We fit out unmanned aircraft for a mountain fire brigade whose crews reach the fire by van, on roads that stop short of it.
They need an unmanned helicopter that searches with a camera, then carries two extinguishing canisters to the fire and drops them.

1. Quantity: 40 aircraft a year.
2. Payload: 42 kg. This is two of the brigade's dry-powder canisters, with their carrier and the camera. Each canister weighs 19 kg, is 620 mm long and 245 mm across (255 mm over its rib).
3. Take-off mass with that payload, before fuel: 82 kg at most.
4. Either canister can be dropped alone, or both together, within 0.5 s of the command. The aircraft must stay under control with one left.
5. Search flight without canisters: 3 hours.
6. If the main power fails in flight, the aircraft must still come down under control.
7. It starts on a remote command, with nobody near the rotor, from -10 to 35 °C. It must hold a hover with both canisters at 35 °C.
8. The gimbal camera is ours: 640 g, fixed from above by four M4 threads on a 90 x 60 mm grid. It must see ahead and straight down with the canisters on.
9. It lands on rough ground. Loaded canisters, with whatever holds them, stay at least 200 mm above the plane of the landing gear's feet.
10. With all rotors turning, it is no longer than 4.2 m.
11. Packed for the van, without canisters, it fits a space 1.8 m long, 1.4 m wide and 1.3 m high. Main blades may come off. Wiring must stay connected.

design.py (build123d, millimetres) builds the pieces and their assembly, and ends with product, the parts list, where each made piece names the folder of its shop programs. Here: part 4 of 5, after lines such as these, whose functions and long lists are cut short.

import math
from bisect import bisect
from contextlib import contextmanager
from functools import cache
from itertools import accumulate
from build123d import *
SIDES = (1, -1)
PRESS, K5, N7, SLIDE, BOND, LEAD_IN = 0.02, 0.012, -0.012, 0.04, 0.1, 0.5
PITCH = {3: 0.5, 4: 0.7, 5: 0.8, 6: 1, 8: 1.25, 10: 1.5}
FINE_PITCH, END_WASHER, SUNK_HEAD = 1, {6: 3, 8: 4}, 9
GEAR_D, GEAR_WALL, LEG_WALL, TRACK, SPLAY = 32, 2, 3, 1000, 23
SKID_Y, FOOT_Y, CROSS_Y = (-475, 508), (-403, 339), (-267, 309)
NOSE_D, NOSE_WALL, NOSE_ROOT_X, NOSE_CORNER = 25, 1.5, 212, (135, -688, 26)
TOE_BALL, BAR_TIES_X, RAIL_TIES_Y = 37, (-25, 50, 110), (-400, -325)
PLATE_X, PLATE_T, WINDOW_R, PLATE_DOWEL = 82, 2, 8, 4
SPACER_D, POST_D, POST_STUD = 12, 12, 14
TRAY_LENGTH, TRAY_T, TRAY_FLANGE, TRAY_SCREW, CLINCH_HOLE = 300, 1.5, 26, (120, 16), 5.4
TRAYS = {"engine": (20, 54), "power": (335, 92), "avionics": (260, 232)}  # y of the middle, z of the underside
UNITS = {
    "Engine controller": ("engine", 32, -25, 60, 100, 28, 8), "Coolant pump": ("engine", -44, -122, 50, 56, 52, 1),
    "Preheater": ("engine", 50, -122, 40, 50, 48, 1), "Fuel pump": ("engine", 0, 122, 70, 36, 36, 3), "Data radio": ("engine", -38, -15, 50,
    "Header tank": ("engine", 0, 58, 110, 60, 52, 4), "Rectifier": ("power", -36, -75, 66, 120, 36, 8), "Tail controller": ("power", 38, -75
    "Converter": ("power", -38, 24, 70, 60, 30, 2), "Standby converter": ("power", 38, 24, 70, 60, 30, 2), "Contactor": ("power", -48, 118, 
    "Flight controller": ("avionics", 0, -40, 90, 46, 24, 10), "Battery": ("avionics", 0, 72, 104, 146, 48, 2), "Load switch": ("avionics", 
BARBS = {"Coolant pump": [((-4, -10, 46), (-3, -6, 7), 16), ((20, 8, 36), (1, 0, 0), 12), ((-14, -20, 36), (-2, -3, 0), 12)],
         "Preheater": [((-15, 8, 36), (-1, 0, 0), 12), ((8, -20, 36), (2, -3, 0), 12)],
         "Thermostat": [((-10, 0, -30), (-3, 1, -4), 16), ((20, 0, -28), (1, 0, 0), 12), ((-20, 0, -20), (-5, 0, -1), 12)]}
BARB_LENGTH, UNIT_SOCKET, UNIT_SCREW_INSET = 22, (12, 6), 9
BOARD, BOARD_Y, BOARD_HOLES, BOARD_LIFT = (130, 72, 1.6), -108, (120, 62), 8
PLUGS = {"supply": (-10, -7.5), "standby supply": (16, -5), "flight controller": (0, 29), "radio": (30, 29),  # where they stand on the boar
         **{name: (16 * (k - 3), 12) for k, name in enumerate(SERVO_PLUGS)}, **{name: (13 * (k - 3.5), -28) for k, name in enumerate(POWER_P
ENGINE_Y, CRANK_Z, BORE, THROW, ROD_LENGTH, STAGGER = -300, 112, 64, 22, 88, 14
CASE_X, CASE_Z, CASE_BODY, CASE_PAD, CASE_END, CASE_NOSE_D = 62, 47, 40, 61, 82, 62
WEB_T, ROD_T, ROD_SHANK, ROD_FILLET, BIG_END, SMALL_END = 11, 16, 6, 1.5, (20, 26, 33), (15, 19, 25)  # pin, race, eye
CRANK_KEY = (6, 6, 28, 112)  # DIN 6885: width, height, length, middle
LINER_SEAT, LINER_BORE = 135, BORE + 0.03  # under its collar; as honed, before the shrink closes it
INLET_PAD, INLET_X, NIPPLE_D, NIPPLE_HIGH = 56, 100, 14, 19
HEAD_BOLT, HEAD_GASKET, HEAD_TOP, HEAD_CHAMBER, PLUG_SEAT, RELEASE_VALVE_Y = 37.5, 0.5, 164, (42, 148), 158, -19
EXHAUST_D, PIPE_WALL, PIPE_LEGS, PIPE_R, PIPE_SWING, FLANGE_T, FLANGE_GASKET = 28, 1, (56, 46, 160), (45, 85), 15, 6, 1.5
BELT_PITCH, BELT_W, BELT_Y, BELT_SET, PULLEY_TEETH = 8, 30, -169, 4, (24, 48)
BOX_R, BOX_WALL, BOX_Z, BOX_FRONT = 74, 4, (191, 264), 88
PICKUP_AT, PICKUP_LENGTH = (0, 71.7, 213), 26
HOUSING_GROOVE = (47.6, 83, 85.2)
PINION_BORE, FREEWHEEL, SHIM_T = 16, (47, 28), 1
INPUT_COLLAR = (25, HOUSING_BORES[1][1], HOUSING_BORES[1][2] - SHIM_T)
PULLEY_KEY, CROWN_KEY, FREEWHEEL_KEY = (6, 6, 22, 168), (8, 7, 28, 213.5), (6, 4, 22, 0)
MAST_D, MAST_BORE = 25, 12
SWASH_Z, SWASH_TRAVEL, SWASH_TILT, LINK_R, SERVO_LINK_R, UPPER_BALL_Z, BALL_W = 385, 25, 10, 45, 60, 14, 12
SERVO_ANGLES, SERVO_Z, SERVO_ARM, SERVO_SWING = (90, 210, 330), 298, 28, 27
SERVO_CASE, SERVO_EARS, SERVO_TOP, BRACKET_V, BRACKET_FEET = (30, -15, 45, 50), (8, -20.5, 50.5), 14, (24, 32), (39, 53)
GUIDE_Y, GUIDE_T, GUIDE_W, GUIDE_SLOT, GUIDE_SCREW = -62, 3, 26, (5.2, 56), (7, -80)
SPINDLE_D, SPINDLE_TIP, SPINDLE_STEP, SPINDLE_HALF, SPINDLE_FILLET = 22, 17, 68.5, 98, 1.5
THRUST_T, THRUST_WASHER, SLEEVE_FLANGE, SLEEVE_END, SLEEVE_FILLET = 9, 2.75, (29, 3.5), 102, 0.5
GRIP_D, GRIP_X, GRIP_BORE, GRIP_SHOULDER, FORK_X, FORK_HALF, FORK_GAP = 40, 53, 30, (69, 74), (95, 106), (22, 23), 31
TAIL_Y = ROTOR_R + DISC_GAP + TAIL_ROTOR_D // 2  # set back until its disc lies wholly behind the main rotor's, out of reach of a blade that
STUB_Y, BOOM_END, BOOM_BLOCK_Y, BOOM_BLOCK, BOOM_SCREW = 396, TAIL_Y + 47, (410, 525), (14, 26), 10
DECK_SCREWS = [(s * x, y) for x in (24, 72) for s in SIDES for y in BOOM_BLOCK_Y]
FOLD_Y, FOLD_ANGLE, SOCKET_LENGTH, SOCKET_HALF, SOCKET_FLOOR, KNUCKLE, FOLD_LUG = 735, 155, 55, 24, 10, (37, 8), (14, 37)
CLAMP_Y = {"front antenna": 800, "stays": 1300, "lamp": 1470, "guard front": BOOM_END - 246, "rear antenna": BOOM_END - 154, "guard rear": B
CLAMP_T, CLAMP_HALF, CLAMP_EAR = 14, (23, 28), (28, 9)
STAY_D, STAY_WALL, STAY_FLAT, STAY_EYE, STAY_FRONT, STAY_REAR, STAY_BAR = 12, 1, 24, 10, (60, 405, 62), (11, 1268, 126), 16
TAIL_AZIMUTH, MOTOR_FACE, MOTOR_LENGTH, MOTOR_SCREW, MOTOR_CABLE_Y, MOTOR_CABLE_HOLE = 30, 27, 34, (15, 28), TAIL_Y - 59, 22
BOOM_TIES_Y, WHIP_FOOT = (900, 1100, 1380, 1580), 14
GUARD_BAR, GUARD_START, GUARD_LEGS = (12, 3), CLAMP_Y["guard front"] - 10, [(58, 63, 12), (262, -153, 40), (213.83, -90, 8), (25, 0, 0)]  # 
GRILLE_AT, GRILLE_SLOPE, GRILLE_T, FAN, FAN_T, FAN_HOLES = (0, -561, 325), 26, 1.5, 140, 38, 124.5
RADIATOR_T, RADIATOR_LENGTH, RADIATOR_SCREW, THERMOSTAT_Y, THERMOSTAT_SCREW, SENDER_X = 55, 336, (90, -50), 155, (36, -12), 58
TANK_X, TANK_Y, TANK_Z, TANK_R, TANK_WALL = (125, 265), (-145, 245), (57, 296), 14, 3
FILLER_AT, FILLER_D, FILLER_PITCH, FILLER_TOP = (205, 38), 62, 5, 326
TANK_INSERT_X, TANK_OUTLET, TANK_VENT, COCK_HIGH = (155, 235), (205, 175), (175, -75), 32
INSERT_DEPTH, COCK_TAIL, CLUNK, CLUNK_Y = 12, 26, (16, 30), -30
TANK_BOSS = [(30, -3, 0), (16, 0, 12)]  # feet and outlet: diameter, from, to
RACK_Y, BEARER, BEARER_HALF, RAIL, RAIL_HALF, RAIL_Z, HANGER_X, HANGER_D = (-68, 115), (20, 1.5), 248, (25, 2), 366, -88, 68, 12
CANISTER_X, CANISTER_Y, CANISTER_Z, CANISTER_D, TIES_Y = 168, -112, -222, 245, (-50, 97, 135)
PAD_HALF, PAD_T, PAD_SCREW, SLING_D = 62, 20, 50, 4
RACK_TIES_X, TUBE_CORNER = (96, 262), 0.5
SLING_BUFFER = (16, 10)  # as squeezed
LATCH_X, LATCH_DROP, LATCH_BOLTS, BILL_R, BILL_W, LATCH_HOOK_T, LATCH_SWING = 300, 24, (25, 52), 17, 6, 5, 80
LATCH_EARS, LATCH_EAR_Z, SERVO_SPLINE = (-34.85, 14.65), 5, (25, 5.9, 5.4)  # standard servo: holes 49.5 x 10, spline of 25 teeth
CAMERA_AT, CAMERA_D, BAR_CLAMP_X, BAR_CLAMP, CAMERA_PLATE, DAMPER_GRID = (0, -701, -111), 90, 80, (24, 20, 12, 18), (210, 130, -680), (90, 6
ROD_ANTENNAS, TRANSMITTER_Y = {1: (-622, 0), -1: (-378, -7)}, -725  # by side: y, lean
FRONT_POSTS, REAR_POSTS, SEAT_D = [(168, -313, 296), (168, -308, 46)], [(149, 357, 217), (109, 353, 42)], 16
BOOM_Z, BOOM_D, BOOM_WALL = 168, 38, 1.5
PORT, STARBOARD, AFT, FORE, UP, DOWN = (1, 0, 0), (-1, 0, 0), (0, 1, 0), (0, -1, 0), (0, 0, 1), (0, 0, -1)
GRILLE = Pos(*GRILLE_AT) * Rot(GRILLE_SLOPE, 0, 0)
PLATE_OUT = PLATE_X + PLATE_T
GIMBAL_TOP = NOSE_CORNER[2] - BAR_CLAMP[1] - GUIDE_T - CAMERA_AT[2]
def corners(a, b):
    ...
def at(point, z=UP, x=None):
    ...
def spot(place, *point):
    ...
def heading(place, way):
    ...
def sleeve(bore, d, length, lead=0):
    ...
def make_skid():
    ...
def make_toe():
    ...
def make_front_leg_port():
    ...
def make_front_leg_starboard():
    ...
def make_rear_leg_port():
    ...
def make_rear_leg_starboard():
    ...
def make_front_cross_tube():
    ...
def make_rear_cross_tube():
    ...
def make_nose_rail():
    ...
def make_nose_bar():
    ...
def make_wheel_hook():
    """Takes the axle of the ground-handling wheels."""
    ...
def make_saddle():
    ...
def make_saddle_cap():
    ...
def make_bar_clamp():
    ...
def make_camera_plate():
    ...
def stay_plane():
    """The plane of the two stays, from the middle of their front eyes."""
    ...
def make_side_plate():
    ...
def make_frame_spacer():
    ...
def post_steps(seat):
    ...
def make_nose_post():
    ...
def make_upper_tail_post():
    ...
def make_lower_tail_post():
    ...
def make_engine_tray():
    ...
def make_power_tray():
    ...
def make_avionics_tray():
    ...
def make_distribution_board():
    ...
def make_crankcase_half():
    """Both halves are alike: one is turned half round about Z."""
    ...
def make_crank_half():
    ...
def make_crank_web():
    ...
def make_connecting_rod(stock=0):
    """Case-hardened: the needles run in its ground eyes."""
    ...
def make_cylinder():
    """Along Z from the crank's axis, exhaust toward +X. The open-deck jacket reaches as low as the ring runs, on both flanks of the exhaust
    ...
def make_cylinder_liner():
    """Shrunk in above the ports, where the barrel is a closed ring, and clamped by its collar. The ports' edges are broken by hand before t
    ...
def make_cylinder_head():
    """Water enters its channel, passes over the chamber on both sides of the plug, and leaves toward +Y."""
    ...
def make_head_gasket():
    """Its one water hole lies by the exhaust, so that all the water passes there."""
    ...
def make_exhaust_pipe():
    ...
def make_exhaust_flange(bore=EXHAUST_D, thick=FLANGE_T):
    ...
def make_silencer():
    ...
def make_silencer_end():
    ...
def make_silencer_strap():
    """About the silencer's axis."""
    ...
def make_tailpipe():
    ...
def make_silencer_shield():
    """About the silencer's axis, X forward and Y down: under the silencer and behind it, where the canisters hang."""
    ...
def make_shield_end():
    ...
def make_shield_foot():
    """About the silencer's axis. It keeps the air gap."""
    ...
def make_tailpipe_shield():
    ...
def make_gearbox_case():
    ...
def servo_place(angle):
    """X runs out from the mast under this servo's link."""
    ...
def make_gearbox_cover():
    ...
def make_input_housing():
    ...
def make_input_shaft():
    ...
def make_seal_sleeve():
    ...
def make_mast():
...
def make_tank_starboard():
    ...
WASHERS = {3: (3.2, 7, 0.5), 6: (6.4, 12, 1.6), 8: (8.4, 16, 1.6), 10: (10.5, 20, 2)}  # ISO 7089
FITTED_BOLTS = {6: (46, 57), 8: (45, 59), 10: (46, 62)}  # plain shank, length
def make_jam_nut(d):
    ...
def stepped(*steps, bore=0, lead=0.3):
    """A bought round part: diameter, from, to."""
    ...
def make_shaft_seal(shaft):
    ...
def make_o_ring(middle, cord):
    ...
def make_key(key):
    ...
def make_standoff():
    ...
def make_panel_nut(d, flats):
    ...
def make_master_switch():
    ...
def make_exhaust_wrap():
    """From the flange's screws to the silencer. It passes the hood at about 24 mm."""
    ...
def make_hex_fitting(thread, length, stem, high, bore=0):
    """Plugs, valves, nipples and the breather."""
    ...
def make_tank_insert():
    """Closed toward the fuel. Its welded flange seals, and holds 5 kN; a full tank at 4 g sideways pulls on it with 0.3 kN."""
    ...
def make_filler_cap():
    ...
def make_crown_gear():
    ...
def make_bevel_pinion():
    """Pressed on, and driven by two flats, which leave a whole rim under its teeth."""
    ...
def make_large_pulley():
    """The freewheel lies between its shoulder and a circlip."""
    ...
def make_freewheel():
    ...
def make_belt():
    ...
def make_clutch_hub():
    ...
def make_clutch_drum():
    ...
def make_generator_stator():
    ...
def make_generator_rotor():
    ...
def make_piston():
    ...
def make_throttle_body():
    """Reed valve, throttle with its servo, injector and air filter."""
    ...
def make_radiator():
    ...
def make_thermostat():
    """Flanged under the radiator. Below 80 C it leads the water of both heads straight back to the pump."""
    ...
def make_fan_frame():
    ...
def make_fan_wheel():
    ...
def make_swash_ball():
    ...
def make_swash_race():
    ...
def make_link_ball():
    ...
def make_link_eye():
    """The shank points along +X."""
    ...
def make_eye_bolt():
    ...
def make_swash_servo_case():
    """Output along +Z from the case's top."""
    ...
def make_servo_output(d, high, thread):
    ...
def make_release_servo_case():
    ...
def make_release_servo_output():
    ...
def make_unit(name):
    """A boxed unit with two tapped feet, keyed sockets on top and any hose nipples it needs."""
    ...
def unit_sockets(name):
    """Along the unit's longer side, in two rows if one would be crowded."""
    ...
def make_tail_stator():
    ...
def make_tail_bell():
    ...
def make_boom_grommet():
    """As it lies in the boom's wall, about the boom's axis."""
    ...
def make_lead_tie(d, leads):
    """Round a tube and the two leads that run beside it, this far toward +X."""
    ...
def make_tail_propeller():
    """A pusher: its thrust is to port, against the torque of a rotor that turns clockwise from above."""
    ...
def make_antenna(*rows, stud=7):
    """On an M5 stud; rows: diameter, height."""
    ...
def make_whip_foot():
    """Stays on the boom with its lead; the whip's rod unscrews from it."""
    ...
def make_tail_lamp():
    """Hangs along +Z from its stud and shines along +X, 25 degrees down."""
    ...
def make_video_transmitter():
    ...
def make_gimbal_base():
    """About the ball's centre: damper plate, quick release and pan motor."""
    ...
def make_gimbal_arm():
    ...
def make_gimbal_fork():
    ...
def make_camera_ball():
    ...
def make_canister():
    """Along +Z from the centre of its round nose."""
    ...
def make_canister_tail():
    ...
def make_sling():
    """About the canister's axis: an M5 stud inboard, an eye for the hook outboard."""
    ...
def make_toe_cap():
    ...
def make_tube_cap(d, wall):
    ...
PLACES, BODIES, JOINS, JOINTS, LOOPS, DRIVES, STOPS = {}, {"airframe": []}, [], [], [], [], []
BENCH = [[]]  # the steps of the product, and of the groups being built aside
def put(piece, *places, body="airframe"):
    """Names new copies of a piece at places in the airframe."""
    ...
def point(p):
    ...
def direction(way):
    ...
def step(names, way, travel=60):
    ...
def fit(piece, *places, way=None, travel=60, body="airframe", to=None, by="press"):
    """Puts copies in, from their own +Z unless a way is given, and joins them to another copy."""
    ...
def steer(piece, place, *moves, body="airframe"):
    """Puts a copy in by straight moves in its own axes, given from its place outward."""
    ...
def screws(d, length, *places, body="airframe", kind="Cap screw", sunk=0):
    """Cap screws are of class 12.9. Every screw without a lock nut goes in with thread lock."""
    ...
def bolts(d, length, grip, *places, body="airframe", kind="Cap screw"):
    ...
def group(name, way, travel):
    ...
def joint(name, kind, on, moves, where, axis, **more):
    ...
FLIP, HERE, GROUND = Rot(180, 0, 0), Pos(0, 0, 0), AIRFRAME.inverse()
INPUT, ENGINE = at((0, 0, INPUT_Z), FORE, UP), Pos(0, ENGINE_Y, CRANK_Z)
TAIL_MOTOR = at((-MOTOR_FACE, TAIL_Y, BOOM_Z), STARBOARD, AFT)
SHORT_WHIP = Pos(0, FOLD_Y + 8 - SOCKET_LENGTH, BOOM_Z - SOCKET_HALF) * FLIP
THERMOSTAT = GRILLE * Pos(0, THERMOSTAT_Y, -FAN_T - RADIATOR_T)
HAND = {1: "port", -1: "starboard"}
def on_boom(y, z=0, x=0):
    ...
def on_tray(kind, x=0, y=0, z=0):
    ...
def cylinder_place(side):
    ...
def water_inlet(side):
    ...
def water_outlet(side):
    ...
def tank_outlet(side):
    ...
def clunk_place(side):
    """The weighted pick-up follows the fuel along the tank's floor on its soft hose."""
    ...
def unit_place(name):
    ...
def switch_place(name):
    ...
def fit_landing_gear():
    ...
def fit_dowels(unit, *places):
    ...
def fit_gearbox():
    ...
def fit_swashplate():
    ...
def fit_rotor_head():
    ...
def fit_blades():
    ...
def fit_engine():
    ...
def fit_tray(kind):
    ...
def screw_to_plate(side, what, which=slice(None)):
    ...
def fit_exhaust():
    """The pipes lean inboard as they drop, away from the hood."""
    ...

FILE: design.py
def fit_airframe():
    """Each unit is screwed to the starboard plate as it comes; the port plate closes the frame."""
    fit("Side plate", at((-PLATE_OUT, 0, 0), PORT, AFT), way=STARBOARD)
    screw_to_plate(-1, "saddles")
    with group("engine", PORT, 300):
        fit_engine()
    screw_to_plate(-1, "engine")
    with group("gearbox", PORT, 300):
        fit_gearbox()
        fit_swashplate()
        fit_rotor_head()
    screw_to_plate(-1, "gearbox")
    fit("Belt", at((0, BELT_Y, CRANK_Z), AFT, UP), way="wound")  # slipped over the large pulley with the engine raised in its slots
    for k, kind in enumerate(TRAYS):
        with group(f"{kind} tray", PORT, 350):
            fit_tray(kind)
        screw_to_plate(-1, "trays", slice(2 * k, 2 * k + 2))
    with group("boom root", PORT, 200):
        stub = fit("Boom stub", on_boom(STUB_Y) * at((0, 0, 0), AFT))
        for y in BOOM_BLOCK_Y[::-1]:
            fit_dowels(fit("Boom block", on_boom(y), way=FORE, travel=150, to=stub, by="glue"), (y, BOOM_Z))
        fit("Boom deck", on_boom(0, BOOM_BLOCK[1]))
        screws(5, 10, *[on_boom(y, BOOM_BLOCK[1] + PLATE_T, x) for x, y in DECK_SCREWS], kind="Button screw")
        fit("Front socket", on_boom(FOLD_Y), way=AFT, to=stub, by="glue")
    screw_to_plate(-1, "boom")
    fit("Stay bar", stay_plane() * Pos(0, 0, STAY_WALL + STAY_BAR / 2), way=PORT, travel=200)
    screw_to_plate(-1, "stay bar")
    for k, (_, y, z) in enumerate(FRONT_POSTS + REAR_POSTS):
        fit("Frame spacer", at((0, y, z), PORT), travel=200)
        screw_to_plate(-1, "posts", slice(k, k + 1))
    with group("radiator", PORT, 200):
        fit("Radiator", GRILLE)
        fit("Thermostat", THERMOSTAT, way=heading(GRILLE, DOWN))
        screws(5, 12, *[THERMOSTAT * Pos(s * THERMOSTAT_SCREW[0], THERMOSTAT_SCREW[1], -4) * FLIP for s in SIDES])
        for n, s in enumerate(SIDES, 1):
            place = GRILLE * Pos(0, s * FAN / 2, -FAN_T)
            unit = put("Fan frame", place) + put("Fan wheel", place, body=f"fan {n}")
            step(unit, heading(GRILLE, UP))
            joint(f"fan {n}", "hinge", "airframe", f"fan {n}", spot(place, 0, 0, 10), heading(GRILLE, UP))
            DRIVES.append({"joint": f"fan {n}", "by": unit, "rated": 0.05, "peak": 0.08, "speed": 45600})
        fit("Top grille", GRILLE)
        screws(4, 45, *[GRILLE * Pos(x, y, GRILLE_T) for x, y in fan_screws()], kind="Button screw")
        fit("Grille trim", GRILLE, way="wound", to="Top grille-1", by="glue")
    screw_to_plate(-1, "radiator")
    fit("Side plate", at((PLATE_X, 0, 0), PORT, AFT), travel=130)
    for what in ("saddles", "gearbox", "boom", "engine", "stay bar", "radiator", "trays", "posts"):
        screw_to_plate(1, what)
    for s in SIDES:
        for place in (water_inlet(s), water_outlet(s)):
            fit("Hose nipple", place, travel=10)
    fit_exhaust()


def fit_tail():
    (x, _), (lug, high), fold = KNUCKLE, FOLD_LUG, on_boom(FOLD_Y)
    with group("tail", AFT, 40):
        boom = fit("Boom", on_boom(FOLD_Y + SOCKET_FLOOR) * at((0, 0, 0), AFT, PORT), body="tail")
        socket = fit("Rear socket", fold, way=FORE, body="tail", to=boom, by="glue")
        for name, y in CLAMP_Y.items():
            if name == "guard rear":
                fit("Motor mount", on_boom(TAIL_Y), way=AFT, travel=100, body="tail", to=boom, by="glue")
            fit("Boom clamp", on_boom(y), way=AFT, travel=BOOM_END + 20 - y, body="tail", to=boom, by="clamp")
        screws(4, 18, *[on_boom(y, CLAMP_EAR[1], CLAMP_EAR[0]) for y in CLAMP_Y.values()], body="tail")
        fit("Boom tie", *[on_boom(y) * at((0, 0, 0), AFT, (1, 0, -1)) for y in BOOM_TIES_Y], way="tied", body="tail", to=boom, by="tie")
        fit("Boom grommet", on_boom(MOTOR_CABLE_Y) * at((0, 0, 0), AFT, PORT), way=STARBOARD, body="tail")
        fit("Boom cap", on_boom(BOOM_END) * at((0, 0, 0), AFT), body="tail", to=boom)
        bell = TAIL_MOTOR * Rot(0, 0, 90 - TAIL_AZIMUTH)
        unit = put("Tail motor stator", TAIL_MOTOR, body="tail") + put("Tail motor bell", bell, body="tail rotor")
        step(unit, STARBOARD)
        screws(4, 12, *[TAIL_MOTOR * Pos(u, v, -5) * FLIP for u, v in corners(*MOTOR_SCREW)], body="tail")
        fit("Tail propeller", bell * Pos(0, 0, MOTOR_LENGTH + 2), body="tail rotor")
        screws(4, 16, *[bell * Pos(0, s * 11, MOTOR_LENGTH + 12) for s in SIDES], body="tail rotor")
        under = -CLAMP_HALF[1]
        fit("Tail guard", on_boom(GUARD_START, under - GUARD_BAR[1] / 2), way=DOWN, body="tail")
        screws(5, 10, *[on_boom(CLAMP_Y[end], under - GUARD_BAR[1]) * FLIP for end in ("guard front", "guard rear")], body="tail", kind="Button screw")
        fit("Whip foot", on_boom(CLAMP_Y["front antenna"], under) * FLIP, body="tail")  # with thread lock, so that only the rod comes off
        fit("Long whip", on_boom(CLAMP_Y["front antenna"], under - WHIP_FOOT) * FLIP, body="whip")
        with group("lamp", DOWN, 20):
            stud = on_boom(CLAMP_Y["lamp"], under) * at((0, 0, 0), DOWN, FORE)
            fit("Tail lamp", stud, body="tail")
            fit("Jam nut M5", stud, way=UP, body="tail")  # keeps its aim
    bolts(6, 45, 36, fold * Pos(x, 0, 18))
    fit("Short whip", SHORT_WHIP)
    clamp = fit("Thumb screw M6", fold * at((0, lug, high), AFT), body="fold clamp", travel=26)
    fit("Satellite antenna", *[on_boom(CLAMP_Y[end], -under) for end in ("front antenna", "rear antenna")], body="tail")
    fit("Safety pin", fold * Pos(-x, 0, 18), body="safety pin")
    plane, reach = stay_plane(), math.dist(STAY_FRONT[1:], STAY_REAR[1:])
    with group("stays", DOWN, 30):  # one V that comes off by three thumb screws before the tail is folded
        fit("Stay yoke", HERE, body="stays")
        for s in SIDES:
            stay = fit("Stay", plane * at((s * STAY_FRONT[0], 0, 0), UP, (s * (STAY_REAR[0] - STAY_FRONT[0]), reach, 0)), way=DOWN, body="stays")
            screws(5, 12, plane * Pos(s * STAY_REAR[0], reach, -STAY_WALL) * FLIP, body="stays")
    undone = {"stay screw": 360 * 26}
    for s in SIDES:
        name, eye = f"{HAND[s]} stay screw", plane * Pos(s * STAY_FRONT[0], 0, -STAY_WALL) * FLIP
        screw = fit("Thumb screw M5", eye, travel=24, body=name)
        undone[name] = undone["stay screw"]
        joint(name, "screw", "airframe", name, eye.position, heading(eye, UP), pitch=PITCH[5], range=[0, undone[name]], comes_out=True)
    joint("stays", "slide", "airframe", "stays", plane.position, heading(plane, DOWN), range=[0, 30], comes_out=True, after=undone, holds_by=[screw, stay])
    knob = at((0, CLAMP_Y["stays"], spot(plane, 0, reach + 14, STAY_WALL).Z), DOWN)
    fit("Thumb screw M5", knob, body="stay screw")
    joint("fold clamp", "screw", "airframe", "fold clamp", spot(fold, 0, 0, high), AFT, pitch=PITCH[6], range=[0, 360 * 12], comes_out=True)
    joint("safety pin", "slide", "airframe", "safety pin", spot(fold, -x, 0, 0), UP, range=[0, 50], loose=True)  # its balls lock it until its button is pressed
    joint("tail fold", "hinge", "airframe", "tail", spot(fold, x, 0, 0), DOWN, range=[0, FOLD_ANGLE], holds_by=[clamp, socket],
          after={"fold clamp": 360 * 12, "safety pin": 50, **undone, "stays": 30, "whip": 360 * 10})
    joint("whip", "screw", "tail", "whip", on_boom(CLAMP_Y["front antenna"], under - WHIP_FOOT).position, DOWN, pitch=PITCH[5], range=[0, 360 * 10], comes_out=True)
    joint("stay screw", "screw", "tail", "stay screw", knob.position, DOWN, pitch=PITCH[5], range=[0, undone["stay screw"]], comes_out=True)
    STOPS.append({"joint": "tail fold", "at": 0, "between": [socket, "Front socket-1"]})
    joint("tail rotor", "hinge", "tail", "tail rotor", spot(TAIL_MOTOR, 0, 0, 28), STARBOARD)
    DRIVES.append({"joint": "tail rotor", "by": unit, "rated": 2.5, "peak": 4, "speed": 40000})

def fit_tanks_and_rack():
    floor = TRAYS["engine"][1]
    for s in SIDES:
        with group(f"{HAND[s]} tank", (s, 0, 0), 130):
            tank = fit(f"Tank {HAND[s]}", HERE)
            fit("Outlet boss", Pos(s * TANK_OUTLET[0], TANK_OUTLET[1], TANK_Z[0]), way=DOWN, to=tank, by="weld")  # spin-welded
            fit("Tank insert", *[Pos(*foot) for foot in tank_feet(s)], way=DOWN, to=tank, by="weld")
            fit("Tank outlet", tank_outlet(s))
            steer("Clunk", clunk_place(s), (0, 0, FILLER_AT[1] - CLUNK_Y + CLUNK[1] / 2), (300, 0, 0))
            JOINS.append([f"Clunk-{len(PLACES['Clunk'])}", tank, "rests"])
            fit("Tank vent", Pos(s * TANK_VENT[0], TANK_VENT[1], TANK_Z[1]), to=tank, by="snap")
            neck, name = (s * FILLER_AT[0], FILLER_AT[1], FILLER_TOP), f"{HAND[s]} filler cap"
            fit("Filler cap", Pos(*neck), travel=25, body=name)
            BENCH[-1][-1].update(lead=FILLER_PITCH, at=point(neck))
            joint(name, "screw", "airframe", name, neck, UP, pitch=FILLER_PITCH, range=[0, 360 * 4], comes_out=True)
        screws(6, 12, *[Pos(x, y, floor - BEARER[1]) * FLIP for x, y, _ in tank_feet(s)], sunk=BEARER[0])
    for end, y in zip(("front", "rear"), RACK_Y):
        with group(f"{end} rail", DOWN, 60):
            rail = fit("Rack rail", Pos(0, y, RAIL_Z + RAIL[0] / 2))
            fit("Rack tie", *[Pos(s * x, y, RAIL_Z + RAIL[0] / 2) for s in SIDES for x in RACK_TIES_X], way="tied", to=rail, by="tie")
            for s in SIDES:
                station, name = Pos(0, y, RAIL_Z) * Rot(0, 0, 90 - 90 * s), f"{end} {HAND[s]} hook"
                latch = station * Pos(LATCH_X, 0, -LATCH_DROP)
                pivot, shaft = latch * at((0, 0, 0), PORT, AFT), latch * at((4, 0, 0), STARBOARD, AFT)
                fit("Latch body", latch, way=DOWN)
                screws(5, 12, *[station * Pos(LATCH_X + x, 0, RAIL[1]) for x in LATCH_BOLTS], sunk=RAIL[0])
                fit("Release hook", pivot, way=DOWN, body=name)
                unit = put("Release servo case", shaft) + put("Release servo output", shaft, body=name)
                step(unit, (s, 0, 0))
                screws(3, 8, *[latch * at((14, v, z * LATCH_EAR_Z), PORT) for v in LATCH_EARS for z in SIDES])
                washer = pivot * Pos(0, 0, -LATCH_HOOK_T / 2) * FLIP
                fit("Plain washer M3", washer, way=DOWN, body=name)
                steer("Cap screw M3x8", washer * Pos(0, 0, WASHERS[3][2]), (0, 0, 20), (0, 60, 0), body=name)
                joint(name, "hinge", "airframe", name, shaft.position, (s, 0, 0), range=[0, LATCH_SWING])
                DRIVES.append({"joint": name, "by": unit, "rated": 0.7, "peak": 2, "speed": 350})
            fit("Sway pad", *[Pos(s * CANISTER_X, y, RAIL_Z) for s in SIDES], way=DOWN)
            screws(5, 12, *[Pos(s * CANISTER_X + x * PAD_SCREW, y, RAIL_Z + RAIL[1]) for s in SIDES for x in SIDES], sunk=RAIL[0])
        screws(6, 16, *[Pos(s * HANGER_X, y, RAIL_Z + RAIL[0] - RAIL[1]) * FLIP for s in SIDES], sunk=RAIL[0])


def fit_canisters():
    for s in SIDES:
        place = at((s * CANISTER_X, CANISTER_Y, CANISTER_Z), AFT, PORT)
        unit = put("Canister", place) + put("Canister tail", place)
        step(unit, DOWN)
        fit("Cable tie", *[place * Pos(0, 0, y - CANISTER_Y) for y in TIES_Y], way="tied", to=unit[0], by="tie")
        fit("Sling", *[Pos(s * CANISTER_X, y, CANISTER_Z) * Rot(0, 0, 90 - 90 * s) for y in RACK_Y], way="threaded", to=unit[0], by="tie")
        studs = [Pos(s * sling_x(), y, RAIL_Z + RAIL[0]) for y in RACK_Y]
        fit("Sling buffer", *studs, travel=25)  # squeezed by 2 mm, it keeps the sling at 150 N
        fit("Lock nut M5", *[stud * Pos(0, 0, SLING_BUFFER[1]) for stud in studs], travel=15)


def on_rail(side, y):
    """On a nose rail's axis: X forward along it."""
    root, corner = Vector(side * NOSE_ROOT_X, CROSS_Y[0], 0), Vector(side * NOSE_CORNER[0], *NOSE_CORNER[1:])
    along = (corner - root).normalized()
    return at(root + along * (y - root.Y) / along.Y, Vector(UP) - along * along.Z, along)


def rail_clamp(side):
    y, roll = ROD_ANTENNAS[side]
    return on_rail(side, y) * Rot(roll, 0, 0)


def fit_rod_antennas():
    _, high, _, bolt = BAR_CLAMP
    for side, antenna in zip(SIDES, ("Video antenna", "Radio antenna")):
        place = rail_clamp(side)
        steer("Bar clamp", place, (0, 0, 14), (0, side * 120, 0))
        fit("Bar clamp", place * FLIP)
        bolts(4, 50, 2 * high, *[place * FLIP * Pos(0, s * bolt, high) for s in SIDES])
        fit(antenna, place * FLIP * Pos(0, 0, high))


def fit_camera():
    (_, high, _, bolt), under = BAR_CLAMP, NOSE_CORNER[2] - BAR_CLAMP[1] - GUIDE_T
    clamps = [Pos(s * BAR_CLAMP_X, *NOSE_CORNER[1:]) for s in SIDES]
    for half in (HERE, FLIP):
        fit("Bar clamp", *[place * half for place in clamps])
    with group("camera", DOWN, 40):
        fit("Camera plate", Pos(0, CAMERA_PLATE[2], under))
        fit("Video transmitter", Pos(0, TRANSMITTER_Y, under + GUIDE_T))
        screws(4, 10, *[Pos(s * 25, TRANSMITTER_Y, under) * FLIP for s in SIDES])
        chain = {"Gimbal base": "airframe", "Gimbal arm": "camera pan", "Gimbal fork": "camera roll", "Camera ball": "camera tilt"}
        unit = [put(piece, Pos(*CAMERA_AT), body=body)[0] for piece, body in chain.items()]
        step(unit, DOWN)
        screws(4, 10, *[Pos(x / 2, CAMERA_AT[1] + y / 2, under + GUIDE_T) for x, y in corners(*DAMPER_GRID)])
    bolts(4, 50, 2 * high + GUIDE_T, *[place * Pos(0, s * bolt, high) for place in clamps[:2] for s in SIDES])
    fit("Nose tie", *[at((x, *NOSE_CORNER[1:]), PORT, UP) for x in BAR_TIES_X], way="tied", to="Nose bar-1", by="tie")
    fit("Nose tie", *[on_rail(1, y) * at((0, 0, 0), PORT, FORE) for y in RAIL_TIES_Y], way="tied", to="Nose rail-1", by="tie")
    bodies = list(chain.values())
    for k, (axis, limits) in enumerate(((UP, [-170, 170]), (AFT, [-30, 30]), (STARBOARD, [-90, 30]))):
        joint(bodies[k + 1], "hinge", bodies[k], bodies[k + 1], CAMERA_AT, axis, range=limits)
        DRIVES.append({"joint": bodies[k + 1], "by": unit[k:k + 2], "rated": 0.15, "peak": 0.3, "speed": 60})


def fit_shell():
    for end, posts in (("Tail", REAR_POSTS), ("Nose", FRONT_POSTS)):
        JOINS.append([f"{end} shell port-1", f"{end} shell starboard-1", "glue"])
        for s in SIDES:
            shell = fit(f"{end} shell {HAND[s]}", HERE, way=(s, 0, 0), travel=260)
            seats = [at((s * x, y, z), (s, 0, 0)) for x, y, z in posts]
            fit("Rubber washer", *seats)
            screws(5, 12, *[seat * Pos(0, 0, 1) for seat in seats], kind="Button screw")
            if end == "Nose":
                seat = side_grille_plane()
                fit("Side grille", at(*[(s * v.X, v.Y, v.Z) for v in (seat.origin, seat.z_dir)], UP), to=shell, by="glue")


def lay_out():
    fit_landing_gear()
    fit_airframe()
    fit_tail()
    fit_camera()
    fit_shell()
    fit_rod_antennas()
    fit_tanks_and_rack()
    fit_blades()
    fit_canisters()


def placed(name, piece):
    return [place * piece for place in PLACES[name]]


# ---------------------------------------------------------------- cables and hoses
LEAD, POWER, COOLANT, FUEL = "black rubber", "#d9661f rubber", "#27408b silicone", "#b9a273 rubber"
BEND = 3.2  # a cable's radius, in diameters


def socket(unit, k):
    return unit_place(unit) * Pos(*unit_sockets(unit)[k], UNITS[unit][5] + UNIT_SOCKET[1])


def barb(unit, k):
    return (THERMOSTAT if unit == "Thermostat" else unit_place(unit)) * at(*BARBS[unit][k][:2]) * Pos(0, 0, BARB_LENGTH)


def plug(name):
    return on_tray("avionics", 0, BOARD_Y, TRAY_T + BOARD_LIFT + BOARD[2]) * Pos(*PLUGS[name])


def spark_plug_cap(side):
    return cylinder_place(side) * at((-6, 0, PLUG_SEAT + 22), STARBOARD)


def swash_servo_lead(n):
    return servo_place(SERVO_ANGLES[n - 1]) * Pos(SERVO_LINK_R + SERVO_ARM, SERVO_TOP + SERVO_CASE[3] - 8, SERVO_Z + SERVO_CASE[1] + 8) * at((-SERVO_CASE[0] / 2, 0, 0), STARBOARD)


def release_servo_lead(side, y):
    return Pos(0, y, RAIL_Z - LATCH_DROP) * Rot(0, 0, 90 - 90 * side) * at((LATCH_X + 34, 10.1, 0), AFT)


def antenna_foot(place, d):
    return place * at((d / 2, 0, 6), PORT)


def along_rack(side, y):
    """Down a hanger, out along the rail's top and over its edge."""
    near, far, top = HANGER_X + 9, LATCH_X + 34, RAIL_Z + RAIL[0] + 2
    return [(side * near, y, 5), (side * near, y, top), (side * (far - 24), y, top), (side * far, y + side * 22, top)]


def along_nose(beside):
    """Through the ties on the port nose rail and the nose bar, and over their clamps."""
    y, z = NOSE_CORNER[1] - beside, NOSE_CORNER[2] + 15.2
    rail = [spot(on_rail(1, along), 0, *aside) for along, aside in ((-316, (-15.2, beside)), (-545, (-15.2, beside)), (-575, (-14 + beside, 14 + beside)), (-605, (beside, 23)), (-645, (beside, 23)))]
    return [*rail, *[(x, y, z + rise) for x, rise in ((NOSE_CORNER[0] + beside, 0), (105, 0), (91, 7.5), (69, 7.5), (57, 0), (-48, 0))]]


def cable(d, finish, start, end, leads, *corners_between):
    """Leaves each end along its +Z for the length of its lead, and runs straight from corner to rounded corner."""
    between = [spot(start, 0, 0, leads[0]), *map(Vector, corners_between), spot(end, 0, 0, leads[1])] if leads else []
    path = [start.position, *between, end.position]
    ways = [(b - a).normalized() for a, b in zip(path, path[1:])]
    stations = [(path[0], ways[0])]
    for corner, before, after in zip(path[1:], ways, ways[1:]):
        back = BEND * d * max(0.3, math.tan(math.radians(before.get_angle(after) / 2)))
        stations += [(corner - before * back, before), (corner + after * back, after)]
    stations.append((path[-1], ways[-1]))
    return {"d": d, "finish": finish, "through": [["tail" if p.Y > FOLD_Y else "airframe", point(p), direction(way)] for p, way in stations]}


def harness():
    above, below = ({name: on_boom(y, s * CLAMP_HALF[1]) * turn for name, y in CLAMP_Y.items()} for s, turn in zip(SIDES, (HERE, FLIP)))
    rods = {s: rail_clamp(s) * FLIP * Pos(0, 0, BAR_CLAMP[1]) * Rot(0, 0, 90 - 90 * s) for s in SIDES}
    transmitter = Pos(0, TRANSMITTER_Y, NOSE_CORNER[2] - BAR_CLAMP[1] + 11)
    nipple, master = Pos(0, 0, NIPPLE_HIGH), switch_place("Master switch") * Pos(6, 0, 30)
    return [
        # Coolant, hoses of 12 and 16 bore: pump > both cylinders side by side, one by way of the preheater > heads > thermostat and radiator > pump
        cable(17, COOLANT, barb("Coolant pump", 1), barb("Preheater", 0), ()),
        cable(17, COOLANT, barb("Preheater", 1), water_inlet(1) * nipple, (17, 20)),
        cable(17, COOLANT, barb("Coolant pump", 2), water_inlet(-1) * nipple, (17, 17)),
        cable(17, COOLANT, water_outlet(1) * nipple, barb("Thermostat", 1), (33, 33)),
        cable(17, COOLANT, water_outlet(-1) * nipple, barb("Thermostat", 2), (27, 41)),
        cable(21, COOLANT, barb("Thermostat", 0), barb("Coolant pump", 0), (52, 26)),
        # Fuel, mixed with oil: pick-ups > cocks > header tank > pump > injector
        *[cable(6, FUEL, clunk_place(s), tank_outlet(s) * Pos(0, 0, -COCK_TAIL) * FLIP, (110, 32)) for s in SIDES],
        cable(8, FUEL, tank_outlet(1) * Pos(0, 0, COCK_HIGH), socket("Header tank", 3), (21, 45), (163, 166, -11), (85, 123, 124)),
        cable(8, FUEL, tank_outlet(-1) * Pos(0, 0, COCK_HIGH), socket("Header tank", 0), (48, 32), (-139, 164, 16), (-94, 61, 135)),
        cable(7, FUEL, socket("Header tank", 2), socket("Fuel pump", 2), (25, 36)),
        cable(7, FUEL, socket("Fuel pump", 0), ENGINE * at((-40, 0, CASE_Z + 28), STARBOARD), (15, 32), (-75, 45, 162)),
        # Three phases of 10 mm2. The tail's cable has a loop ahead of the boom, which the fold draws in; the motor's own leads plug into it inside the boom
        cable(15, POWER, ENGINE * at((0, -91, -35), (0, 1, -2)), socket("Rectifier", 0), (47, 52), (-1, -267, 29), (-6, -84, 78), (-24, 120, 181)),
        cable(15, LEAD, socket("Tail controller", 3), on_boom(MOTOR_CABLE_Y - 60, 0, 4) * at((0, 0, 0), FORE), (62, MOTOR_CABLE_Y - 420), (74, 234, 206), (18, 163, 183), (-44, 236, 202)),
        *[cable(5, LEAD, on_boom(MOTOR_CABLE_Y - 60, z, 8) * at((0, 0, 0), AFT), TAIL_MOTOR * at((-39, -z, 5), (-3, 0, -2)), (39, 12)) for z in (-5, 0, 5)],
        # Battery and drive bus: single cores of 10 mm2
        cable(7, POWER, socket("Battery", 1), master * Pos(0, -11, 0), (52, 8), (-1, 461, 278)),
        cable(7, POWER, master * at((0, 15, -2), AFT), socket("Contactor", 3), (9, 28), (12, 502, 123), (-19, 513, 154)),
        cable(7, POWER, socket("Contactor", 0), socket("Rectifier", 3), (15, 20), (-54, 399, 168)),
        cable(7, LEAD, socket("Battery", 0), socket("Rectifier", 2), (25, 8), (-38, 278, 309), (-88, 301, 267), (-92, 307, 236), (-76, 301, 209)),
        cable(7, POWER, socket("Rectifier", 6), socket("Tail controller", 2), (28, 22)),
        cable(7, LEAD, socket("Rectifier", 5), socket("Tail controller", 1), (31, 18)),
        # Load switch: its two feeds of 4 mm2, and a two-core lead to each load
        cable(4.5, POWER, socket("Contactor", 1), socket("Load switch", 7), (23, 17), (-53, 259, 200)),
        cable(4.5, LEAD, socket("Rectifier", 4), socket("Load switch", 6), (20, 20)),
        cable(6, POWER, socket("Load switch", 5), socket("Converter", 1), (18, 21)),
        cable(6, POWER, socket("Load switch", 4), socket("Standby converter", 0), (17, 17)),
        cable(6, POWER, socket("Load switch", 0), socket("Preheater", 0), (16, 16)),
        cable(4, POWER, socket("Load switch", 2), socket("Coolant pump", 0), (11, 10), (-31, 3, 154)),
        cable(4, POWER, socket("Load switch", 3), GRILLE * at((-30, FAN, -20), AFT), (13, 6), (-65, -49, 185), (-69, -162, 241), (-34, -391, 367)),
        cable(3, POWER, GRILLE * at((-FAN / 2, 30, -20), (-1, -2, 0)), GRILLE * at((-FAN / 2, -30, -20), (-1, 2, 0)), (7, 7)),
        # 12 V, two cores or more: 4 mm2 from the converters
        cable(9, LEAD, socket("Converter", 0), plug("supply"), (12, 30), (-88, 294, 217), (-96, 241, 270)),
        cable(9, LEAD, socket("Standby converter", 1), plug("standby supply"), (12, 30), (87, 312, 200), (92, 234, 271)),
        cable(4, LEAD, plug("flight controller"), socket("Flight controller", 2), (35, 20)),
        cable(4, LEAD, plug("servo 1"), swash_servo_lead(1), (18, 6), (28, 150, 265), (-51, 63, 264), (-56, 57, 281)),
        cable(4, LEAD, plug("servo 2"), swash_servo_lead(2), (16, 16), (-53, 106, 274)),
        cable(4, LEAD, plug("servo 3"), swash_servo_lead(3), (18, 6), (50, 157, 268)),
        cable(3, LEAD, plug("front port hook"), release_servo_lead(1, RACK_Y[0]), (17, 12), (32, 108, 243), (87, -11, 89), (87, -56, 24), *along_rack(1, RACK_Y[0])),
        cable(3, LEAD, plug("rear port hook"), release_servo_lead(1, RACK_Y[1]), (17, 12), (26, 116, 257), (45, 106, 232), (86, 99, 153), (89, 103, 27),
              *along_rack(1, RACK_Y[1])),
        cable(3, LEAD, plug("front starboard hook"), release_servo_lead(-1, RACK_Y[0]), (17, 12), (-68, 116, 244), (-87, -6, 93), (-87, -57, 24),
              *along_rack(-1, RACK_Y[0])),
        cable(3, LEAD, plug("rear starboard hook"), release_servo_lead(-1, RACK_Y[1]), (17, 12), (-60, 110, 244), (-84, 96, 172), (-97, 101, 41),
              *along_rack(-1, RACK_Y[1])),
        cable(4, LEAD, plug("stop switch"), switch_place("Stop switch") * Pos(0, 0, 22), (18, 7), (-75, 201, 268), (-98, 240, 260), (-104, 286, 238), (-51, 388, 186)),
        cable(3, LEAD, plug("contactor"), socket("Contactor", 2), (17, 6), (-8, 130, 253), (-86, 249, 265), (-91, 304, 226), (-51, 399, 172)),
        cable(4, LEAD, plug("engine"), socket("Engine controller", 4), (18, 7), (65, 110, 238)),
        cable(3, LEAD, plug("fuel pump"), socket("Fuel pump", 1), (21, 6), (10, 97, 274)),
        cable(3, LEAD, plug("radio"), socket("Data radio", 1), (17, 6), (-6, 130, 269), (-30, 72, 186)),
        cable(3, LEAD, plug("lamp"), antenna_foot(below["lamp"], 20), (17, 20), (-46, 154, 261), (-55, 241, 251), (-54, 423, 235), (-36, 531, 202), (-16, 599, 146),
              (6, 638, 147), (19, 663, 154), (37, 682, 131), (37, 790, 131), (16, 860, 148), (16, 1400, 148), (30, 1440, 134)),
        cable(4, LEAD, plug("nose"), transmitter * at((-38, 6, 0), STARBOARD), (18, 24), (-45, 101, 254), (-41, 69, 189), (26, -123, 93), (147, -265, 26),
              *along_nose(2), (-64, -708, 38)),
        cable(3, LEAD, transmitter * at((0, -16, 0), FORE), Pos(*CAMERA_AT) * at((0, -24, GIMBAL_TOP - 30), FORE), (15, 26)),
        # Ignition, throttle and injector, and the flight controller's data lines
        cable(5, LEAD, socket("Engine controller", 1), spark_plug_cap(1), (15, 17), (96, -89, 115)),
        cable(5, LEAD, socket("Engine controller", 0), spark_plug_cap(-1), (19, 32), (-83, -180, 115)),
        cable(4, LEAD, socket("Engine controller", 2), ENGINE * at((34, 10, CASE_Z + 40), AFT), (18, 24)),
        cable(3, LEAD, socket("Engine controller", 6), socket("Rectifier", 7), (14, 12)),
        cable(3, LEAD, ENGINE * at((-35, -91, 0), (-2, 1, 0)), socket("Rectifier", 1), (10, 6), (-33, -362, 153), (-32, -336, 167), (-40, -158, 170), (-61, 109, 164),
              (-55, 225, 154)),
        cable(3, LEAD, socket("Engine controller", 7), socket("Load switch", 1), (12, 17)),
        cable(3, LEAD, socket("Flight controller", 6), at(PICKUP_AT, AFT) * Pos(0, 0, PICKUP_LENGTH), (15, 11), (-8, 140, 270), (-4, 107, 241)),
        cable(3, LEAD, socket("Flight controller", 7), socket("Header tank", 1), (8, 6), (-4, 207, 278), (-4, 127, 264), (-7, 111, 249)),
        cable(3, LEAD, socket("Flight controller", 9), Pos(*CAMERA_AT) * at((-24, 0, GIMBAL_TOP - 30), STARBOARD), (10, 20), (53, 127, 289), (75, 57, 188),
              (138, -224, 37), *along_nose(-2), (-58, -642, 38), (-55, -640, -28)),
        cable(3, LEAD, socket("Engine controller", 5), THERMOSTAT * Pos(SENDER_X, 0, -8) * FLIP, (8, 9), (77, -48, 153), (76, -276, 273)),
        cable(3, LEAD, socket("Flight controller", 5), socket("Engine controller", 3), (6, 6), (-19, 228, 280), (25, 209, 275), (42, 112, 253)),
        cable(3, LEAD, socket("Flight controller", 0), socket("Data radio", 2), (13, 6), (-82, 163, 280), (-91, 118, 242)),
        cable(3, LEAD, socket("Flight controller", 1), socket("Tail controller", 0), (12, 6), (91, 224, 264), (86, 227, 211)),
        # Antennas; leads to the tail cross the fold on its hinge's axis
        cable(3, LEAD, socket("Flight controller", 3), antenna_foot(above["front antenna"], 32), (14, 21), (17, 224, 287), (19, 404, 284), (20, 663, 179), (37, 682, 202)),
        cable(3, LEAD, socket("Flight controller", 4), antenna_foot(above["rear antenna"], 32), (23, 20), (78, 290, 273), (72, 394, 248), (17, 481, 186), (36, 513, 165),
              (19, 642, 158), (37, 685, 136), (37, 790, 136), (20, 860, 152), *[(x, CLAMP_Y["rear antenna"] - ahead, z) for x, ahead, z in ((20, 72, 152), (36, 46, 165), (36, 24, 202))]),
        cable(3, LEAD, socket("Data radio", 3), antenna_foot(below["front antenna"], 13), (6, 17), (-30, 49, 110), (1, 211, 123), (9, 615, 140), (11, 660, 149),
              (32, 682, 126), (32, 765, 126)),
        cable(3, LEAD, socket("Data radio", 4), antenna_foot(SHORT_WHIP, 11), (6, 11), (-35, 48, 110), (-5, 207, 141)),
        cable(3, LEAD, socket("Data radio", 0), antenna_foot(rods[-1], 16), (11, 6), (-89, -97, 92)),
        cable(3, LEAD, transmitter * at((38, 6, 0), PORT), antenna_foot(rods[1], 14), (46, 6)),
    ]


# ---------------------------------------------------------------- parts list
ALLOY, STRONG, SHEET, STEEL = "aluminium 6061-T6", "aluminium 7075-T6", "aluminium 5052-H32", "alloy steel 42CrMo4"
CASE_STEEL, STAINLESS = "case-hardening steel 16MnCr5", "stainless steel 304"
BRIGHT, BLACK, BLACK_ZINC, RED = "aluminium", "black anodised", "black zinc steel", "#d2202a paint"
CLUTCH = "centrifugal clutch 90 mm, 35 N m, with HTD 8M pulley of 24 teeth, taper bore 1 : 10"
GENERATOR = "frameless starter-generator 108 mm, 48 V 3 kW, 12 N m for starting, with Hall sensors, taper bore 1 : 10"
SWASH_BALL = "spherical plain bearing GE25 FW, 25 x 47 x 28, PTFE-lined"
BALL_LINK = "rod end M4, bore 4, tilts 28 degrees, 3 kN"
SWASH_SERVO = "brushless servo 60 x 30 x 50 with position sensor, 12 V 4 A, 12 N m"
RELEASE_SERVO = "standard servo with metal case and 25T spline, 12 V 1.5 A, 2 N m"
COOLING_FAN = "high-pressure axial fan with brushless motor, 140 x 140 x 38, 48 V 55 W, 7600 rpm, 6 m3/min at 300 Pa"
THRUST_BEARING = "cylindrical roller thrust bearing 81103, 17 x 30 x 9, 19 kN dynamic, 39 kN static"
TAPER_BEARING = "taper roller bearing 32004 X, 20 x 42 x 15, 24 kN"
CONVERTER = "DC converter 48 V to 12 V 30 A, with an ideal diode for parallel use"
TAIL_OUTRUNNER = "brushless outrunner motor 8014, 170 KV, 48 V 3 kW"
GIMBAL = "three-axis gimbal zoom camera with brushless motors and encoders, 12 V 12 W"
CANISTER = "dry-powder extinguishing canister 245 x 620, 19 kg"
WHIP = "whip antenna 433 MHz, foot on an M5 stud with side lead, rod that unscrews"


def thread(male, d, z0, z1, x=0, y=0, pitch=None):
    return {"male": male, "d": d, "pitch": pitch or PITCH[d], "from": [x, y, z0], "to": [x, y, z1]}


def feet(places):
    return [thread(False, 4, 0, 9, x, y) for x, y in places]


def post_threads(seat):
    top = post_steps(seat)[1][2]
    return [thread(True, 6, -PLATE_T, -POST_STUD), thread(False, 5, top, top - 12)]


def radiator_threads():
    (along, z), low = RADIATOR_SCREW, -FAN_T - RADIATOR_T
    sides = [{"male": False, "d": 5, "pitch": PITCH[5], "from": [s * PLATE_X, y, z], "to": [s * (PLATE_X - 12), y, z]} for s, y in corners(1, along)]
    flange = [thread(False, 5, low, low + 10, s * THERMOSTAT_SCREW[0], THERMOSTAT_Y + THERMOSTAT_SCREW[1]) for s in SIDES]
    return sides + flange + [thread(False, 4, -FAN_T, -FAN_T - 12, x, y) for x, y in fan_screws()]


def bought(name, material, finish, grams, *threads, **more):
    return {"bought": name, "material": material, "finish": finish, "grams": grams, **({"threads": list(threads)} if threads else {}), **more}


def bought_bolt(d, grams):
    shank, length = FITTED_BOLTS[d]
    return bought(f"close-tolerance socket bolt M{d} x {length}, plain shank {shank}, class 12.9", "steel", BLACK_ZINC, grams, thread(True, d, -shank, -length))


def servos(*angles):
    return {f"servo {n}": angle for n, angle in enumerate(angles, 1)}


def turns(count):
    return {"rotor": -360 * count, "tail rotor": 960 * count, "fan 1": 720 * count, "fan 2": 720 * count}


STUD = thread(True, 5, 0, -7)
# Degrees C at full power on a 35 C day, estimated: the exhaust's walls in the rotor's wash, and what the coolant passes
HOT = {450: ["Exhaust pipe"], 300: ["Silencer", "Silencer end", "Tailpipe"], 105: ["Cylinder", "Cylinder head", "Thermostat", "Radiator", "Coolant pump", "Preheater"]}

if __name__ == "__main__":
    lay_out()
    assembly = Compound(children=[
        *placed("Skid", make_skid()),  # Skid
        *placed("Toe", make_toe()),  # Toe
        *placed("Front leg port", make_front_leg_port()),  # Front leg port
        *placed("Front leg starboard", make_front_leg_starboard()),  # Front leg starboard
        *placed("Rear leg port", make_rear_leg_port()),  # Rear leg port
        *placed("Rear leg starboard", make_rear_leg_starboard()),  # Rear leg starboard
        *placed("Front cross tube", make_front_cross_tube()),  # Front cross tube
        *placed("Rear cross tube", make_rear_cross_tube()),  # Rear cross tube
        *placed("Nose rail", make_nose_rail()),  # Nose rail
        *placed("Nose bar", make_nose_bar()),  # Nose bar
        *placed("Wheel hook", make_wheel_hook()),  # Wheel hook
        *placed("Saddle", make_saddle()),  # Saddle
        *placed("Saddle cap", make_saddle_cap()),  # Saddle cap
        *placed("Bar clamp", make_bar_clamp()),  # Bar clamp
        *placed("Camera plate", make_camera_plate()),  # Camera plate
        *placed("Frame spacer", make_frame_spacer()),  # Frame spacer
        *placed("Nose post", make_nose_post()),  # Nose post
        *placed("Upper tail post", make_upper_tail_post()),  # Upper tail post
        *placed("Lower tail post", make_lower_tail_post()),  # Lower tail post
        *placed("Crankcase half", make_crankcase_half()),  # Crankcase half
        *placed("Cylinder", make_cylinder()),  # Cylinder
        *placed("Cylinder liner", make_cylinder_liner()),  # Cylinder liner
        *placed("Cylinder head", make_cylinder_head()),  # Cylinder head
        *placed("Head gasket", make_head_gasket()),  # Head gasket
        *placed("Gearbox case", make_gearbox_case()),  # Gearbox case
        *placed("Gearbox cover", make_gearbox_cover()),  # Gearbox cover
        *placed("Input housing", make_input_housing()),  # Input housing
        *placed("Servo bracket", make_servo_bracket()),  # Servo bracket
        *placed("Boom block", make_boom_block()),  # Boom block
        *placed("Stay bar", make_stay_bar()),  # Stay bar
        *placed("Tank bearer", make_tank_bearer()),  # Tank bearer
        *placed("Rack rail", make_rack_rail()),  # Rack rail
        *placed("Rack hanger", make_rack_hanger()),  # Rack hanger
        *placed("Latch body", make_latch_body()),  # Latch body
        *placed("Boom stub", make_boom_stub()),  # Boom stub
        *placed("Boom", make_boom()),  # Boom
        *placed("Front socket", make_front_socket()),  # Front socket
        *placed("Rear socket", make_rear_socket()),  # Rear socket
        *placed("Boom clamp", make_boom_clamp()),  # Boom clamp
        *placed("Motor mount", make_motor_mount()),  # Motor mount
        *placed("Stay yoke", make_stay_yoke()),  # Stay yoke
        *placed("Side plate", make_side_plate()),  # Side plate
        *placed("Boom deck", make_boom_deck()),  # Boom deck
        *placed("Swash driver", make_swash_driver()),  # Swash driver
        *placed("Drive arm", make_drive_arm()),  # Drive arm
        *placed("Connecting rod", make_connecting_rod()),  # Connecting rod
        *placed("Rotating ring", make_rotating_ring()),  # Rotating ring
        *placed("Fixed ring", make_fixed_ring()),  # Fixed ring
        *placed("Servo arm", make_servo_arm()),  # Servo arm
        *placed("Hub", make_hub()),  # Hub
        *placed("Teeter cap", make_teeter_cap()),  # Teeter cap
        *placed("Mast head", make_mast_head()),  # Mast head
        *placed("Blade grip", make_blade_grip()),  # Blade grip
        *placed("Pitch arm", make_pitch_arm()),  # Pitch arm
        *placed("Release hook", make_release_hook()),  # Release hook
        *placed("Engine tray", make_engine_tray()),  # Engine tray
        *placed("Power tray", make_power_tray()),  # Power tray
        *placed("Avionics tray", make_avionics_tray()),  # Avionics tray
        *placed("Swash guide", make_swash_guide()),  # Swash guide
        *placed("Stay", make_stay()),  # Stay
        *placed("Tail guard", make_tail_guard()),  # Tail guard
        *placed("Top grille", make_top_grille()),  # Top grille
        *placed("Side grille", make_side_grille()),  # Side grille
        *placed("Crank half", make_crank_half()),  # Crank half
        *placed("Crank web", make_crank_web()),  # Crank web
        *placed("Input shaft", make_input_shaft()),  # Input shaft
        *placed("Seal sleeve", make_seal_sleeve()),  # Seal sleeve

        *placed("Mast", make_mast()),  # Mast
        *placed("Spindle", make_spindle()),  # Spindle
        *placed("Thrust sleeve", make_thrust_sleeve()),  # Thrust sleeve
        *placed("Teeter pin", make_teeter_pin()),  # Teeter pin
        *placed("Teeter damper", make_teeter_damper()),  # Teeter damper
        *placed("Exhaust pipe", make_exhaust_pipe()),  # Exhaust pipe
        *placed("Exhaust flange", make_exhaust_flange()),  # Exhaust flange
        *placed("Silencer", make_silencer()),  # Silencer
        *placed("Silencer end", make_silencer_end()),  # Silencer end
        *placed("Silencer strap", make_silencer_strap()),  # Silencer strap
        *placed("Tailpipe", make_tailpipe()),  # Tailpipe
        *placed("Silencer shield", make_silencer_shield()),  # Silencer shield
        *placed("Shield end", make_shield_end()),  # Shield end
        *placed("Shield foot", make_shield_foot()),  # Shield foot
        *placed("Tailpipe shield", make_tailpipe_shield()),  # Tailpipe shield
        *placed("Grip ring", make_grip_ring()),  # Grip ring
        *placed("Sway pad", make_sway_pad()),  # Sway pad
        *placed("Main blade", make_main_blade()),  # Main blade
        *placed("Blade spar", make_blade_spar()),  # Blade spar
        *placed("Distribution board", make_distribution_board()),  # Distribution board
        *placed("Nose shell port", make_nose_shell_port()),  # Nose shell port
        *placed("Nose shell starboard", make_nose_shell_starboard()),  # Nose shell starboard
        *placed("Tail shell port", make_tail_shell_port()),  # Tail shell port
        *placed("Tail shell starboard", make_tail_shell_starboard()),  # Tail shell starboard
        *placed("Tank port", make_tank_port()),  # Tank port
        *placed("Tank starboard", make_tank_starboard()),  # Tank starboard
        *placed("Skid cap", make_tube_cap(GEAR_D, GEAR_WALL)),  # Skid cap
        *placed("Toe cap", make_toe_cap()),  # Toe cap
        *placed("Boom cap", make_tube_cap(BOOM_D, BOOM_WALL)),  # Boom cap
        *placed("Drain plug", make_hex_fitting(10, 10, 12, 5)),  # Drain plug
        *placed("Breather", make_hex_fitting(10, 10, 12, 16)),  # Breather
        *placed("Speed pickup", stepped((8, 0, PICKUP_LENGTH))),  # Speed pickup
        *placed("Pickup nut", make_panel_nut(8, 12)),  # Pickup nut
        *placed("Hose nipple", make_hex_fitting(NIPPLE_D, 7, 12, NIPPLE_HIGH, 10)),  # Hose nipple
        *placed("Crown key", make_key(CROWN_KEY)),  # Crown key
        *placed("Input shim", sleeve(20 + BOND, INPUT_COLLAR[0], SHIM_T)),  # Input shim
        *placed("Pulley key", make_key(PULLEY_KEY)),  # Pulley key
        *placed("Crank key", make_key(CRANK_KEY)),  # Crank key
        *placed("Crown gear", make_crown_gear()),  # Crown gear
        *placed("Bevel pinion", make_bevel_pinion()),  # Bevel pinion
        *placed("Shaft seal 25", make_shaft_seal(25)),  # Shaft seal 25
        *placed("Shaft seal 20", make_shaft_seal(20)),  # Shaft seal 20
        *placed("Cover O-ring", make_o_ring(2 * BOX_R + 1.3, 2)),  # Cover O-ring
        *placed("Washer M6", sleeve(6.4, 17, END_WASHER[6])),  # Washer M6
        *placed("Washer M8", sleeve(8.4, 24, END_WASHER[8])),  # Washer M8
        *placed("Freewheel", make_freewheel()),  # Freewheel
        *placed("Large pulley", make_large_pulley()),  # Large pulley
        *placed("Belt", make_belt()),  # Belt
        *placed("Clutch hub", make_clutch_hub()),  # Clutch hub
        *placed("Clutch drum", make_clutch_drum()),  # Clutch drum
        *placed("Generator stator", make_generator_stator()),  # Generator stator
        *placed("Generator rotor", make_generator_rotor()),  # Generator rotor
        *placed("Crank pin", stepped((BIG_END[0], 0, 40), lead=0.8)),  # Crank pin
        *placed("Wrist pin", sleeve(9, SMALL_END[0], 56, 0.4)),  # Wrist pin
        *placed("Big end bearing", sleeve(BIG_END[0] + 0.03, BIG_END[1], ROD_T, 0.3)),  # Big end bearing
        *placed("Small end bearing", sleeve(SMALL_END[0] + 0.03, SMALL_END[1], ROD_T, 0.3)),  # Small end bearing
        *placed("Piston", make_piston()),  # Piston
        *placed("Spark plug", make_hex_fitting(10, 9.5, 12, 28)),  # Spark plug
        *placed("Decompression valve", make_hex_fitting(10, 7, 10, 18)),  # Decompression valve
        *placed("Throttle body", make_throttle_body()),  # Throttle body
        *placed("Exhaust wrap", make_exhaust_wrap()),  # Exhaust wrap
        *placed("Exhaust gasket", make_exhaust_flange(EXHAUST_D - 2 * PIPE_WALL, FLANGE_GASKET)),  # Exhaust gasket
        *placed("Dowel 4x16", stepped((4, 0, 16), lead=0.4)),  # Dowel 4x16
        *placed("Guide pin", stepped((5, 0, 30), lead=0.5)),  # Guide pin
        *placed("Swash race", make_swash_race()),  # Swash race
        *placed("Swash ball", make_swash_ball()),  # Swash ball
        *placed("Link eye", make_link_eye()),  # Link eye
        *placed("Link ball", make_link_ball()),  # Link ball
        *placed("Servo rod", stepped((4, -30, 30))),  # Servo rod
        *placed("Pitch rod", stepped((4, -45, 45))),  # Pitch rod
        *placed("Drive link", make_eye_bolt()),  # Drive link
        *placed("Swash servo case", make_swash_servo_case()),  # Swash servo case
        *placed("Swash servo output", make_servo_output(12, 6, 4)),  # Swash servo output
        *placed("Release servo case", make_release_servo_case()),  # Release servo case
        *placed("Release servo output", make_release_servo_output()),  # Release servo output
        *placed("Radiator", make_radiator()),  # Radiator
        *placed("Thermostat", make_thermostat()),  # Thermostat
        *placed("Fan frame", make_fan_frame()),  # Fan frame
        *placed("Fan wheel", make_fan_wheel()),  # Fan wheel
        *placed("Engine controller", make_unit("Engine controller")),  # Engine controller
        *placed("Coolant pump", make_unit("Coolant pump")),  # Coolant pump
        *placed("Preheater", make_unit("Preheater")),  # Preheater
        *placed("Fuel pump", make_unit("Fuel pump")),  # Fuel pump
        *placed("Header tank", make_unit("Header tank")),  # Header tank
        *placed("Data radio", make_unit("Data radio")),  # Data radio
        *placed("Rectifier", make_unit("Rectifier")),  # Rectifier
        *placed("Tail controller", make_unit("Tail controller")),  # Tail controller
        *placed("Converter", make_unit("Converter")),  # Converter
        *placed("Load switch", make_unit("Load switch")),  # Load switch
        *placed("Contactor", make_unit("Contactor")),  # Contactor
        *placed("Standby converter", make_unit("Standby converter")),  # Standby converter
        *placed("Flight controller", make_unit("Flight controller")),  # Flight controller
        *placed("Battery", make_unit("Battery")),  # Battery
        *placed("Stop switch", stepped((5, -26, -10), (12, -10, 0), (22, 0, 22))),  # Stop switch
        *placed("Switch nut", make_panel_nut(12, 15)),  # Switch nut
        *placed("Master switch", make_master_switch()),  # Master switch
        *placed("Master switch nut", make_panel_nut(22, 27)),  # Master switch nut
        *placed("Standoff", make_standoff()),  # Standoff
        *placed("Tail motor stator", make_tail_stator()),  # Tail motor stator
        *placed("Tail motor bell", make_tail_bell()),  # Tail motor bell
        *placed("Tail propeller", make_tail_propeller()),  # Tail propeller
        *placed("Satellite antenna", make_antenna((32, 0), (32, 14), (30, 16), (30, 66), (26, 68))),  # Satellite antenna
        *placed("Whip foot", make_whip_foot()),  # Whip foot
        *placed("Long whip", make_antenna((11, 0), (11, 26), (6, 36), (5, 186), (7, 188), (7, 194))),  # Long whip
        *placed("Short whip", make_antenna((11, 0), (9, 30), (7, 100), stud=4.5)),  # Short whip
        *placed("Video antenna", make_antenna((14, 0), (14, 167), (11, 170))),  # Video antenna
        *placed("Radio antenna", make_antenna((16, 0), (16, 130), (11, 150), (7, 212))),  # Radio antenna
        *placed("Tail lamp", make_tail_lamp()),  # Tail lamp
        *placed("Thumb screw M6", stepped((6, -25, 0), (12, 0, 8), (22, 8, 18))),  # Thumb screw M6
        *placed("Thumb screw M5", stepped((5, -20, 0), (10, 0, 6), (20, 6, 11))),  # Thumb screw M5
        *placed("Safety pin", stepped((5.98, -42, 0), (11, 0, 14), (16, 14, 22))),  # Safety pin
        *placed("Tank insert", make_tank_insert()),  # Tank insert
        *placed("Outlet boss", stepped(*TANK_BOSS, bore=10)),  # Outlet boss
        *placed("Filler cap", make_filler_cap()),  # Filler cap
        *placed("Video transmitter", make_video_transmitter()),  # Video transmitter
        *placed("Gimbal base", make_gimbal_base()),  # Gimbal base
        *placed("Gimbal arm", make_gimbal_arm()),  # Gimbal arm
        *placed("Gimbal fork", make_gimbal_fork()),  # Gimbal fork
        *placed("Camera ball", make_camera_ball()),  # Camera ball
        *placed("Canister", make_canister()),  # Canister
        *placed("Canister tail", make_canister_tail()),  # Canister tail
        *placed("Cable tie", sleeve(CANISTER_D, CANISTER_D + 4, 5)),  # Cable tie
        *placed("Sling", make_sling()),  # Sling
        *placed("Sling buffer", sleeve(5.5, *SLING_BUFFER)),  # Sling buffer
        *placed("Clinch nut", stepped((CLINCH_HOLE, -0.9, 0), (7.9, 0, 2), bore=4, lead=0)),  # Clinch nut
        *placed("Piston seal ring", sleeve(BORE - 5, LINER_BORE, 1.45)),  # Piston seal ring
        *placed("Rubber washer", sleeve(5.2, 12, 1)),  # Rubber washer
        *placed("Jam nut M4", make_jam_nut(4)),  # Jam nut M4
        *placed("Freewheel key", make_key(FREEWHEEL_KEY)),  # Freewheel key
        *placed("Dowel 5x16", stepped((5, 0, 16), lead=0.5)),  # Dowel 5x16
        *placed("Housing O-ring", make_o_ring(HOUSING_GROOVE[0] + 1.2, 1.5)),  # Housing O-ring
        *placed("Mast plug", sleeve(0, MAST_BORE + 2, 10, 1.2)),  # Mast plug
        *placed("Thrust housing washer", sleeve(SPINDLE_TIP + 1, GRIP_BORE, THRUST_T - THRUST_WASHER, 0.3)),  # Thrust housing washer
        *placed("Thrust shaft washer", stepped((GRIP_BORE - 0.4, THRUST_T - THRUST_WASHER, THRUST_T), bore=SPINDLE_TIP)),  # Thrust shaft washer
        *placed("Boom grommet", make_boom_grommet()),  # Boom grommet
        *placed("Boom tie", make_lead_tie(BOOM_D, 25.5)),  # Boom tie
